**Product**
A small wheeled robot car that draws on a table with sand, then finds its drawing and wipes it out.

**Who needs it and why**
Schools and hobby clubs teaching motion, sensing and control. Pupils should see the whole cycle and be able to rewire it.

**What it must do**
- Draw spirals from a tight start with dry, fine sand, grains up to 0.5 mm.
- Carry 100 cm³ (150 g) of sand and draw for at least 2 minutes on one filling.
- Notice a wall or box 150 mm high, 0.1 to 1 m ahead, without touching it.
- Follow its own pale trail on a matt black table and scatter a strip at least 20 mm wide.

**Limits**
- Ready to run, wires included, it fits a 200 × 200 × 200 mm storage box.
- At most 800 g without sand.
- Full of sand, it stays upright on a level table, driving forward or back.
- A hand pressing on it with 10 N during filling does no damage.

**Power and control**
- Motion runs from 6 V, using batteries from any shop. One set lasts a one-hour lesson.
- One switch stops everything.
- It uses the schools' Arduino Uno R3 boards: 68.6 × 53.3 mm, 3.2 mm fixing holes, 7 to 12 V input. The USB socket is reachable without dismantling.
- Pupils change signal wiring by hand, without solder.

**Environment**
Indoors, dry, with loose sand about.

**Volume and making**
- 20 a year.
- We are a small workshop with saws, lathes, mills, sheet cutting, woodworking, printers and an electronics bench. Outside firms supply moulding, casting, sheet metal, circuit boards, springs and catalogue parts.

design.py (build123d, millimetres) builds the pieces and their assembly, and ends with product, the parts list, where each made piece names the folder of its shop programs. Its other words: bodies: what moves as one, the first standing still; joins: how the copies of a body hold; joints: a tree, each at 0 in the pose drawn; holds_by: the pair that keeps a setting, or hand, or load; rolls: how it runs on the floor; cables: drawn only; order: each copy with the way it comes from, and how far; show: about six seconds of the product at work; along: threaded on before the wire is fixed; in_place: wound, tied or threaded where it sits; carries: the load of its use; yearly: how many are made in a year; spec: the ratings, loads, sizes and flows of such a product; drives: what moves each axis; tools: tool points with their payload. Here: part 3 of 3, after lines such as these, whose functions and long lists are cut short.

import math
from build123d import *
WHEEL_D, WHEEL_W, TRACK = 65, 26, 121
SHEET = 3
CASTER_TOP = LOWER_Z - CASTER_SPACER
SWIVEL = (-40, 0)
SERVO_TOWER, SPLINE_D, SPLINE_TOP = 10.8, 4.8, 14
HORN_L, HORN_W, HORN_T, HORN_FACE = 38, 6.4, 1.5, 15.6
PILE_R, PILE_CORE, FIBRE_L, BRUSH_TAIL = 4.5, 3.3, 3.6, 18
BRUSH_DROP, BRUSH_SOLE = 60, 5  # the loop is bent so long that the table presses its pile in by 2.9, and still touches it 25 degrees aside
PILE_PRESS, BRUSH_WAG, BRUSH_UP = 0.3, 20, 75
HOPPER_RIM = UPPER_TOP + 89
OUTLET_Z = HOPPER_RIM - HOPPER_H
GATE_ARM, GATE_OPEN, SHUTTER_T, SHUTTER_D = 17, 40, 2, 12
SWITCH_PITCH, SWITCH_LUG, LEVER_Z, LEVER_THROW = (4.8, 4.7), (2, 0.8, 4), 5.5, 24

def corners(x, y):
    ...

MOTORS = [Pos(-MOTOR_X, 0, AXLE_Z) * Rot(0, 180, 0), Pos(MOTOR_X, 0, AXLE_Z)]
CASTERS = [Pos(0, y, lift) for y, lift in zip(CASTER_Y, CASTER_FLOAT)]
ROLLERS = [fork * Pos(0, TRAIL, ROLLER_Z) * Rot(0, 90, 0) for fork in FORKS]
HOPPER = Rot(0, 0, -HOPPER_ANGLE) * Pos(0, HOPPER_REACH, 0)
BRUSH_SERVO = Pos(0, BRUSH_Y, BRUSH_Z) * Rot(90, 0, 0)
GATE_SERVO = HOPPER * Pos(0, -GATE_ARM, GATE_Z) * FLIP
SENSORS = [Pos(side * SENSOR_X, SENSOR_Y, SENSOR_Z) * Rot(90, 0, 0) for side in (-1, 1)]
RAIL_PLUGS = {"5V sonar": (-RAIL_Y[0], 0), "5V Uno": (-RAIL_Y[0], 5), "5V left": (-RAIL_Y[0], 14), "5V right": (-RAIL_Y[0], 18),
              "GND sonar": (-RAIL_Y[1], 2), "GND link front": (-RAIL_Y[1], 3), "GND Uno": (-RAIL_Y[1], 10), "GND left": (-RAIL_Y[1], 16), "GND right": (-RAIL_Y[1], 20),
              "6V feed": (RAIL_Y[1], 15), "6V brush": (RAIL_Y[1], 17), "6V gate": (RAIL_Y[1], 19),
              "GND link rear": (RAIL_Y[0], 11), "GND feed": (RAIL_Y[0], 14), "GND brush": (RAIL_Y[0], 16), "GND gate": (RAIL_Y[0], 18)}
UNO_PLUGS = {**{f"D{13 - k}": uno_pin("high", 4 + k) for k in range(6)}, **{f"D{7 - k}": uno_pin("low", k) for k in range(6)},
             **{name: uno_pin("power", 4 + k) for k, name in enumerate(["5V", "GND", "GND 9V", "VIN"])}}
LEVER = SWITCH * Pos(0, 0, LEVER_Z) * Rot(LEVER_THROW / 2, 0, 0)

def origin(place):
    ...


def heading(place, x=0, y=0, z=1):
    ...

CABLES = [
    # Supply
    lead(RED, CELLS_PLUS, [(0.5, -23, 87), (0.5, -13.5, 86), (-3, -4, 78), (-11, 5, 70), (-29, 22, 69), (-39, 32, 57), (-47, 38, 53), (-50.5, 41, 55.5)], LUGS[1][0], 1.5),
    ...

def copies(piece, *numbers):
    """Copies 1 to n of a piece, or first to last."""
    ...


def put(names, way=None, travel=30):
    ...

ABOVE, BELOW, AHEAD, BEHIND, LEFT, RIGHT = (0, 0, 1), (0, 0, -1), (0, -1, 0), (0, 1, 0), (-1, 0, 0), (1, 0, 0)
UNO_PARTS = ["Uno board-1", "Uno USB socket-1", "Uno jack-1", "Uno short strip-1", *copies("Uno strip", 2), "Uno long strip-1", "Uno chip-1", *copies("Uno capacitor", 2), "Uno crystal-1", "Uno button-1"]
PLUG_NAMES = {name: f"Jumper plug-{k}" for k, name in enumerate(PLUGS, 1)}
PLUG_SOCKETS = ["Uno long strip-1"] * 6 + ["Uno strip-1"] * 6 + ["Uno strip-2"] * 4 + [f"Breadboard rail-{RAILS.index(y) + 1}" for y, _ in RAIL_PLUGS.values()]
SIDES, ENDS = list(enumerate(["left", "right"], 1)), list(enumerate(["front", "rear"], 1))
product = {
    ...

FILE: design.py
    "joins": [
        *[[f"Wheel hub-{k}", f"Output shaft-{k}", "press"] for k in (1, 2)],
        *[[f"{part}-{k}", f"Line sensor board-{k}", "solder"] for k in (1, 2) for part in ("Trimmer", "Infrared emitter", "Photodiode")],
        *[[pin, f"Line sensor board-{1 + k // 3}", "solder"] for k, pin in enumerate(copies("Sensor pin", 6))],
        *[[socket, pins, "press"] for socket, pins in zip(copies("Jumper socket", 12), copies("Sensor pin", 6) + ["Driver header-1"] * 6)],
        *[[plug, socket, "press"] for plug, socket in zip(PLUG_NAMES.values(), PLUG_SOCKETS)],
        *[[f"Cell-{k}", "Cell holder-1", "snap"] for k in range(1, 5)],
        ["Driver header-1", "Driver board-1", "solder"], ["Sonar plug-1", "Sonar board-1", "press"],
        ["Battery snap-1", "Battery-1", "press"], ["Battery-1", "Battery clip-1", "snap"],
        ["Breadboard-1", "Board stand-1", "rests"],  # it stands 30 deep in its channels, and its squeezed foam grips them too
        ["Brush-1", "Horn-1", "tie"],
    ],
    "joints": [
        *[{"name": f"{side} wheel", "type": "hinge", "on": "chassis", "moves": f"{side} wheel", "at": origin(MOTORS[k - 1]), "axis": [1, 0, 0]} for k, side in SIDES],
        *[{"name": f"{end} swivel", "type": "hinge", "on": "chassis", "moves": f"{end} fork", "at": origin(CASTERS[k - 1] * Pos(0, 0, CASTER_TOP - 5)), "axis": [0, 0, 1]} for k, end in ENDS],
        *[{"name": f"{end} roller", "type": "hinge", "on": f"{end} fork", "moves": f"{end} roller", "at": origin(ROLLERS[k - 1]), "axis": heading(ROLLERS[k - 1])} for k, end in ENDS],
        {"name": "brush", "type": "hinge", "on": "chassis", "moves": "brush", "at": origin(BRUSH_SERVO * Pos(0, 0, SERVO_TOWER)), "axis": heading(BRUSH_SERVO), "range": [-80, 80]},
        {"name": "gate", "type": "hinge", "on": "chassis", "moves": "gate", "at": origin(GATE_SERVO * Pos(0, 0, SERVO_TOWER)), "axis": heading(GATE_SERVO), "range": [0, GATE_OPEN]},
        {"name": "switch", "type": "hinge", "on": "chassis", "moves": "lever", "at": origin(LEVER), "axis": [1, 0, 0], "range": [-LEVER_THROW, 0], "holds_by": ["Switch-1", "Switch lever-1"]},
    ],
    "drives": [
        # What the gearmotors give behind this driver: at the current that the fuse holds, at the limit of 0.8 A, and running free on fresh cells
        *[{"joint": f"{side} wheel", "by": [f"Gearbox-{k}", f"Output shaft-{k}"], "rated": 0.017, "peak": 0.05, "speed": 1100} for k, side in SIDES],
        *[{"joint": name, "by": [f"Servo case-{k}", f"Servo output-{k}"], "rated": 0.07, "peak": 0.2, "speed": 600} for k, name in enumerate(["brush", "gate"], 1)],
    ],
    "tools": [{"on": "Hopper-1", "at": origin(HOPPER * Pos(0, 0, OUTLET_Z)), "payload_kg": 0.15},
              {"on": "Brush-1", "at": origin(BRUSH_SERVO * Pos(0, -BRUSH_DROP, HORN_FACE + PILE_R)), "payload_kg": 0.005}],
    # The front roller meets the table only when the robot nods at a stop
    "rolls": {"along": list(AHEAD), "wheels": [[f"{side} wheel", f"Tyre-{k}"] for k, side in SIDES] + [["rear roller", "Roller-2"]]},
    "cables": CABLES,
    "order": [
        put("Lower deck-1"),
        put(copies("Deck spacer", 4), ABOVE), put(copies("Spacer screw", 4), BELOW),
        put(copies("Motor tab", 4), ABOVE, 40),
        *[put([f"{part}-{k}" for part in ("Gearbox", "Motor can", "Motor cap", "Motor strap", "Output shaft")], BELOW, 40) for k in (1, 2)],
        *[step for k, side in [(2, -1), (1, -1), (4, 1), (3, 1)] for step in [
            put(f"Motor screw-{k}", (side, 0, 0), 40), {"put": [f"Motor nut-{k}"], "path": [[-5.7 * side, 0, 0], [-6 * side, 0, -6], [0, 0, -40]]}]],
        *[step for k, end in ENDS for step in [
            {"group": f"{end} caster", "steps": [put([f"Caster plate-{k}", f"Caster fork-{k}", f"Roller-{k}"]),
                                                 *[put(nut, (x, y, 0)) for nut, (x, y) in zip(copies("Caster nut", 4 * k - 3, 4 * k), corners(1, 1))],
                                                 put(copies({"front": "Front spacer", "rear": "Caster spacer"}[end], 4), ABOVE)]},
            put(f"@{end} caster", BELOW, 50)]],
        put(copies("Caster screw", 8), ABOVE),
        put("Battery clip-1", ABOVE), put(copies("Clip screw", 2), ABOVE), put(copies("Clip nut", 2), BELOW),
        {"group": "head", "steps": [
            put("Head-1"), put(copies("Neck nut", 2), BEHIND, 15),
            put(["Sonar board-1", *copies("Sonar can", 2), *copies("Sonar cone", 2)], BEHIND, 40),
            put("Sonar plug-1", BELOW, 10), put("Head cover-1", BEHIND), put(copies("Head screw", 4), BEHIND)]},
        {"group": "driver", "steps": [put("Driver board-1"), put("Driver header-1", ABOVE)]},
        {"group": "stand", "steps": [
            put("Board stand-1"), put(UNO_PARTS, LEFT), put(copies("Uno screw", 3), LEFT),
            put(["Breadboard-1", *copies("Breadboard rail", 4), "Breadboard backing-1"], ABOVE, 40)]},
        {"group": "upper deck", "steps": [
            put("Upper deck-1"), put("Sensor frame-1", ABOVE), put(copies("Frame screw", 2), ABOVE), put(copies("Slot washer", 5, 6), BELOW), put(copies("Frame nut", 2), BELOW),
            put("Neck-1", ABOVE), put("@head", ABOVE), put("Brush bracket-1", BELOW), put(copies("Neck screw", 2), BELOW, 40),
            put(["Servo case-1", "Servo output-1"], BELOW), put(copies("Servo screw", 2), AHEAD),
            {"put": ["Switch-1", "Switch lever-1"], "path": [[0, 0, -8.1], [0, 1.4, -3], [0, 0, -30]]},
            {"put": ["Switch nut-1"], "path": [[0, 0, 5.1], [0, -1.4, 3], [0, 0, 30]]},
            put(copies("Board spacer", 4), ABOVE), put("@driver", ABOVE), put(copies("Driver screw", 4), ABOVE), put(copies("Driver nut", 4), BELOW),
            put("@stand", ABOVE, 100), put(copies("Stand screw", 2), ABOVE, 90), put(copies("Slot washer", 2), BELOW), put(copies("Stand nut", 2), BELOW),
            put(["Cell holder-1", *copies("Holder spring", 4), *copies("Holder stud", 4), *copies("Holder link", 3)], ABOVE, 60),
            put(copies("Holder screw", 2), ABOVE), put(copies("Slot washer", 3, 4), BELOW), put(copies("Holder nut", 2), BELOW)]},
        put("@upper deck", ABOVE, 80), put(copies("Deck screw", 4), ABOVE),
        {"put": ["Hopper-1"], "path": [[0, 0, SHEET + 1], heading(HOPPER, y=40, z=0)]}, put(copies("Hopper screw", 2), ABOVE, 90),
        *[{"put": [nut], "path": [[0, 0, -5], heading(HOPPER, x=60 * side, z=0)]} for nut, side in zip(copies("Hopper nut", 2), (-1, 1))],
        {"group": "gate", "steps": [
            put("Gate bracket-1"), put(["Servo case-2", "Servo output-2"], heading(HOPPER, y=-1, z=0)), put(copies("Servo screw", 3, 4), BELOW),
            put("Horn-2", BELOW), put("Shutter-1", BELOW), put("Shutter screw-1", BELOW)]},
        put("@gate", BELOW, 40), put(copies("Gate screw", 2), BELOW),
        put("Horn-1", AHEAD), put("Horn screw-1", AHEAD), {"put": ["Brush-1"], "in_place": "wound"},  # the line sensors then stand in front of it
        *[step for k, side in SIDES for step in [
            {"group": f"{side} sensor", "steps": [put(f"Line sensor board-{k}"),
                                                  *[put(f"{part}-{k}", heading(SENSORS[k - 1]), 10) for part in ("Trimmer", "Infrared emitter", "Photodiode")],
                                                  *[put(pin, heading(SENSORS[k - 1]), 10) for pin in copies("Sensor pin", 3 * k - 2, 3 * k)],
                                                  *[put(socket, ABOVE, 10) for socket in copies("Jumper socket", 3 * k - 2, 3 * k)]]},
            put(f"@{side} sensor", heading(SENSORS[k - 1])), put(f"Sensor screw-{k}", heading(SENSORS[k - 1]))]],
        *[put(socket, ABOVE, 10) for socket in copies("Jumper socket", 7, 12)],
        *[{"put": [PLUG_NAMES[name]], "path": [[-7, 0, 0], [0, 0, 80]]} for name in reversed(UNO_PLUGS)], *[put(PLUG_NAMES[name], RIGHT, 10) for name in RAIL_PLUGS],
        put(["Wheel hub-1", "Tyre-1"], LEFT), put(["Wheel hub-2", "Tyre-2"], RIGHT),
        put(copies("Cell", 4), ABOVE),
        put("Battery-1", BEHIND, 60), put("Battery snap-1", BEHIND, 15),
    ],
    "carries": [{"on": ["Hopper-1"], "newtons": 1.5}],
    "show": [
        {"light": True, "seconds": 0.3},
        {"move": {"brush": BRUSH_UP, "front swivel": -SWIVEL[0]}, "seconds": 0.5},
        {"move": {"gate": GATE_OPEN}, "seconds": 0.4},
        {"move": {"roll": 160}, "seconds": 2},
        {"move": {"gate": 0}, "seconds": 0.4},
        *[{"move": {"roll": 180 + 20 * k, "brush": -BRUSH_WAG * (-1) ** k}, "seconds": 0.45} for k in range(5)],
        {"move": {"roll": 270, "brush": 0}, "seconds": 0.4},
    ],
    "spec": {"grams": 675, "size": [TRACK + WHEEL_W, None, HOPPER_RIM], "volts": 6},
}
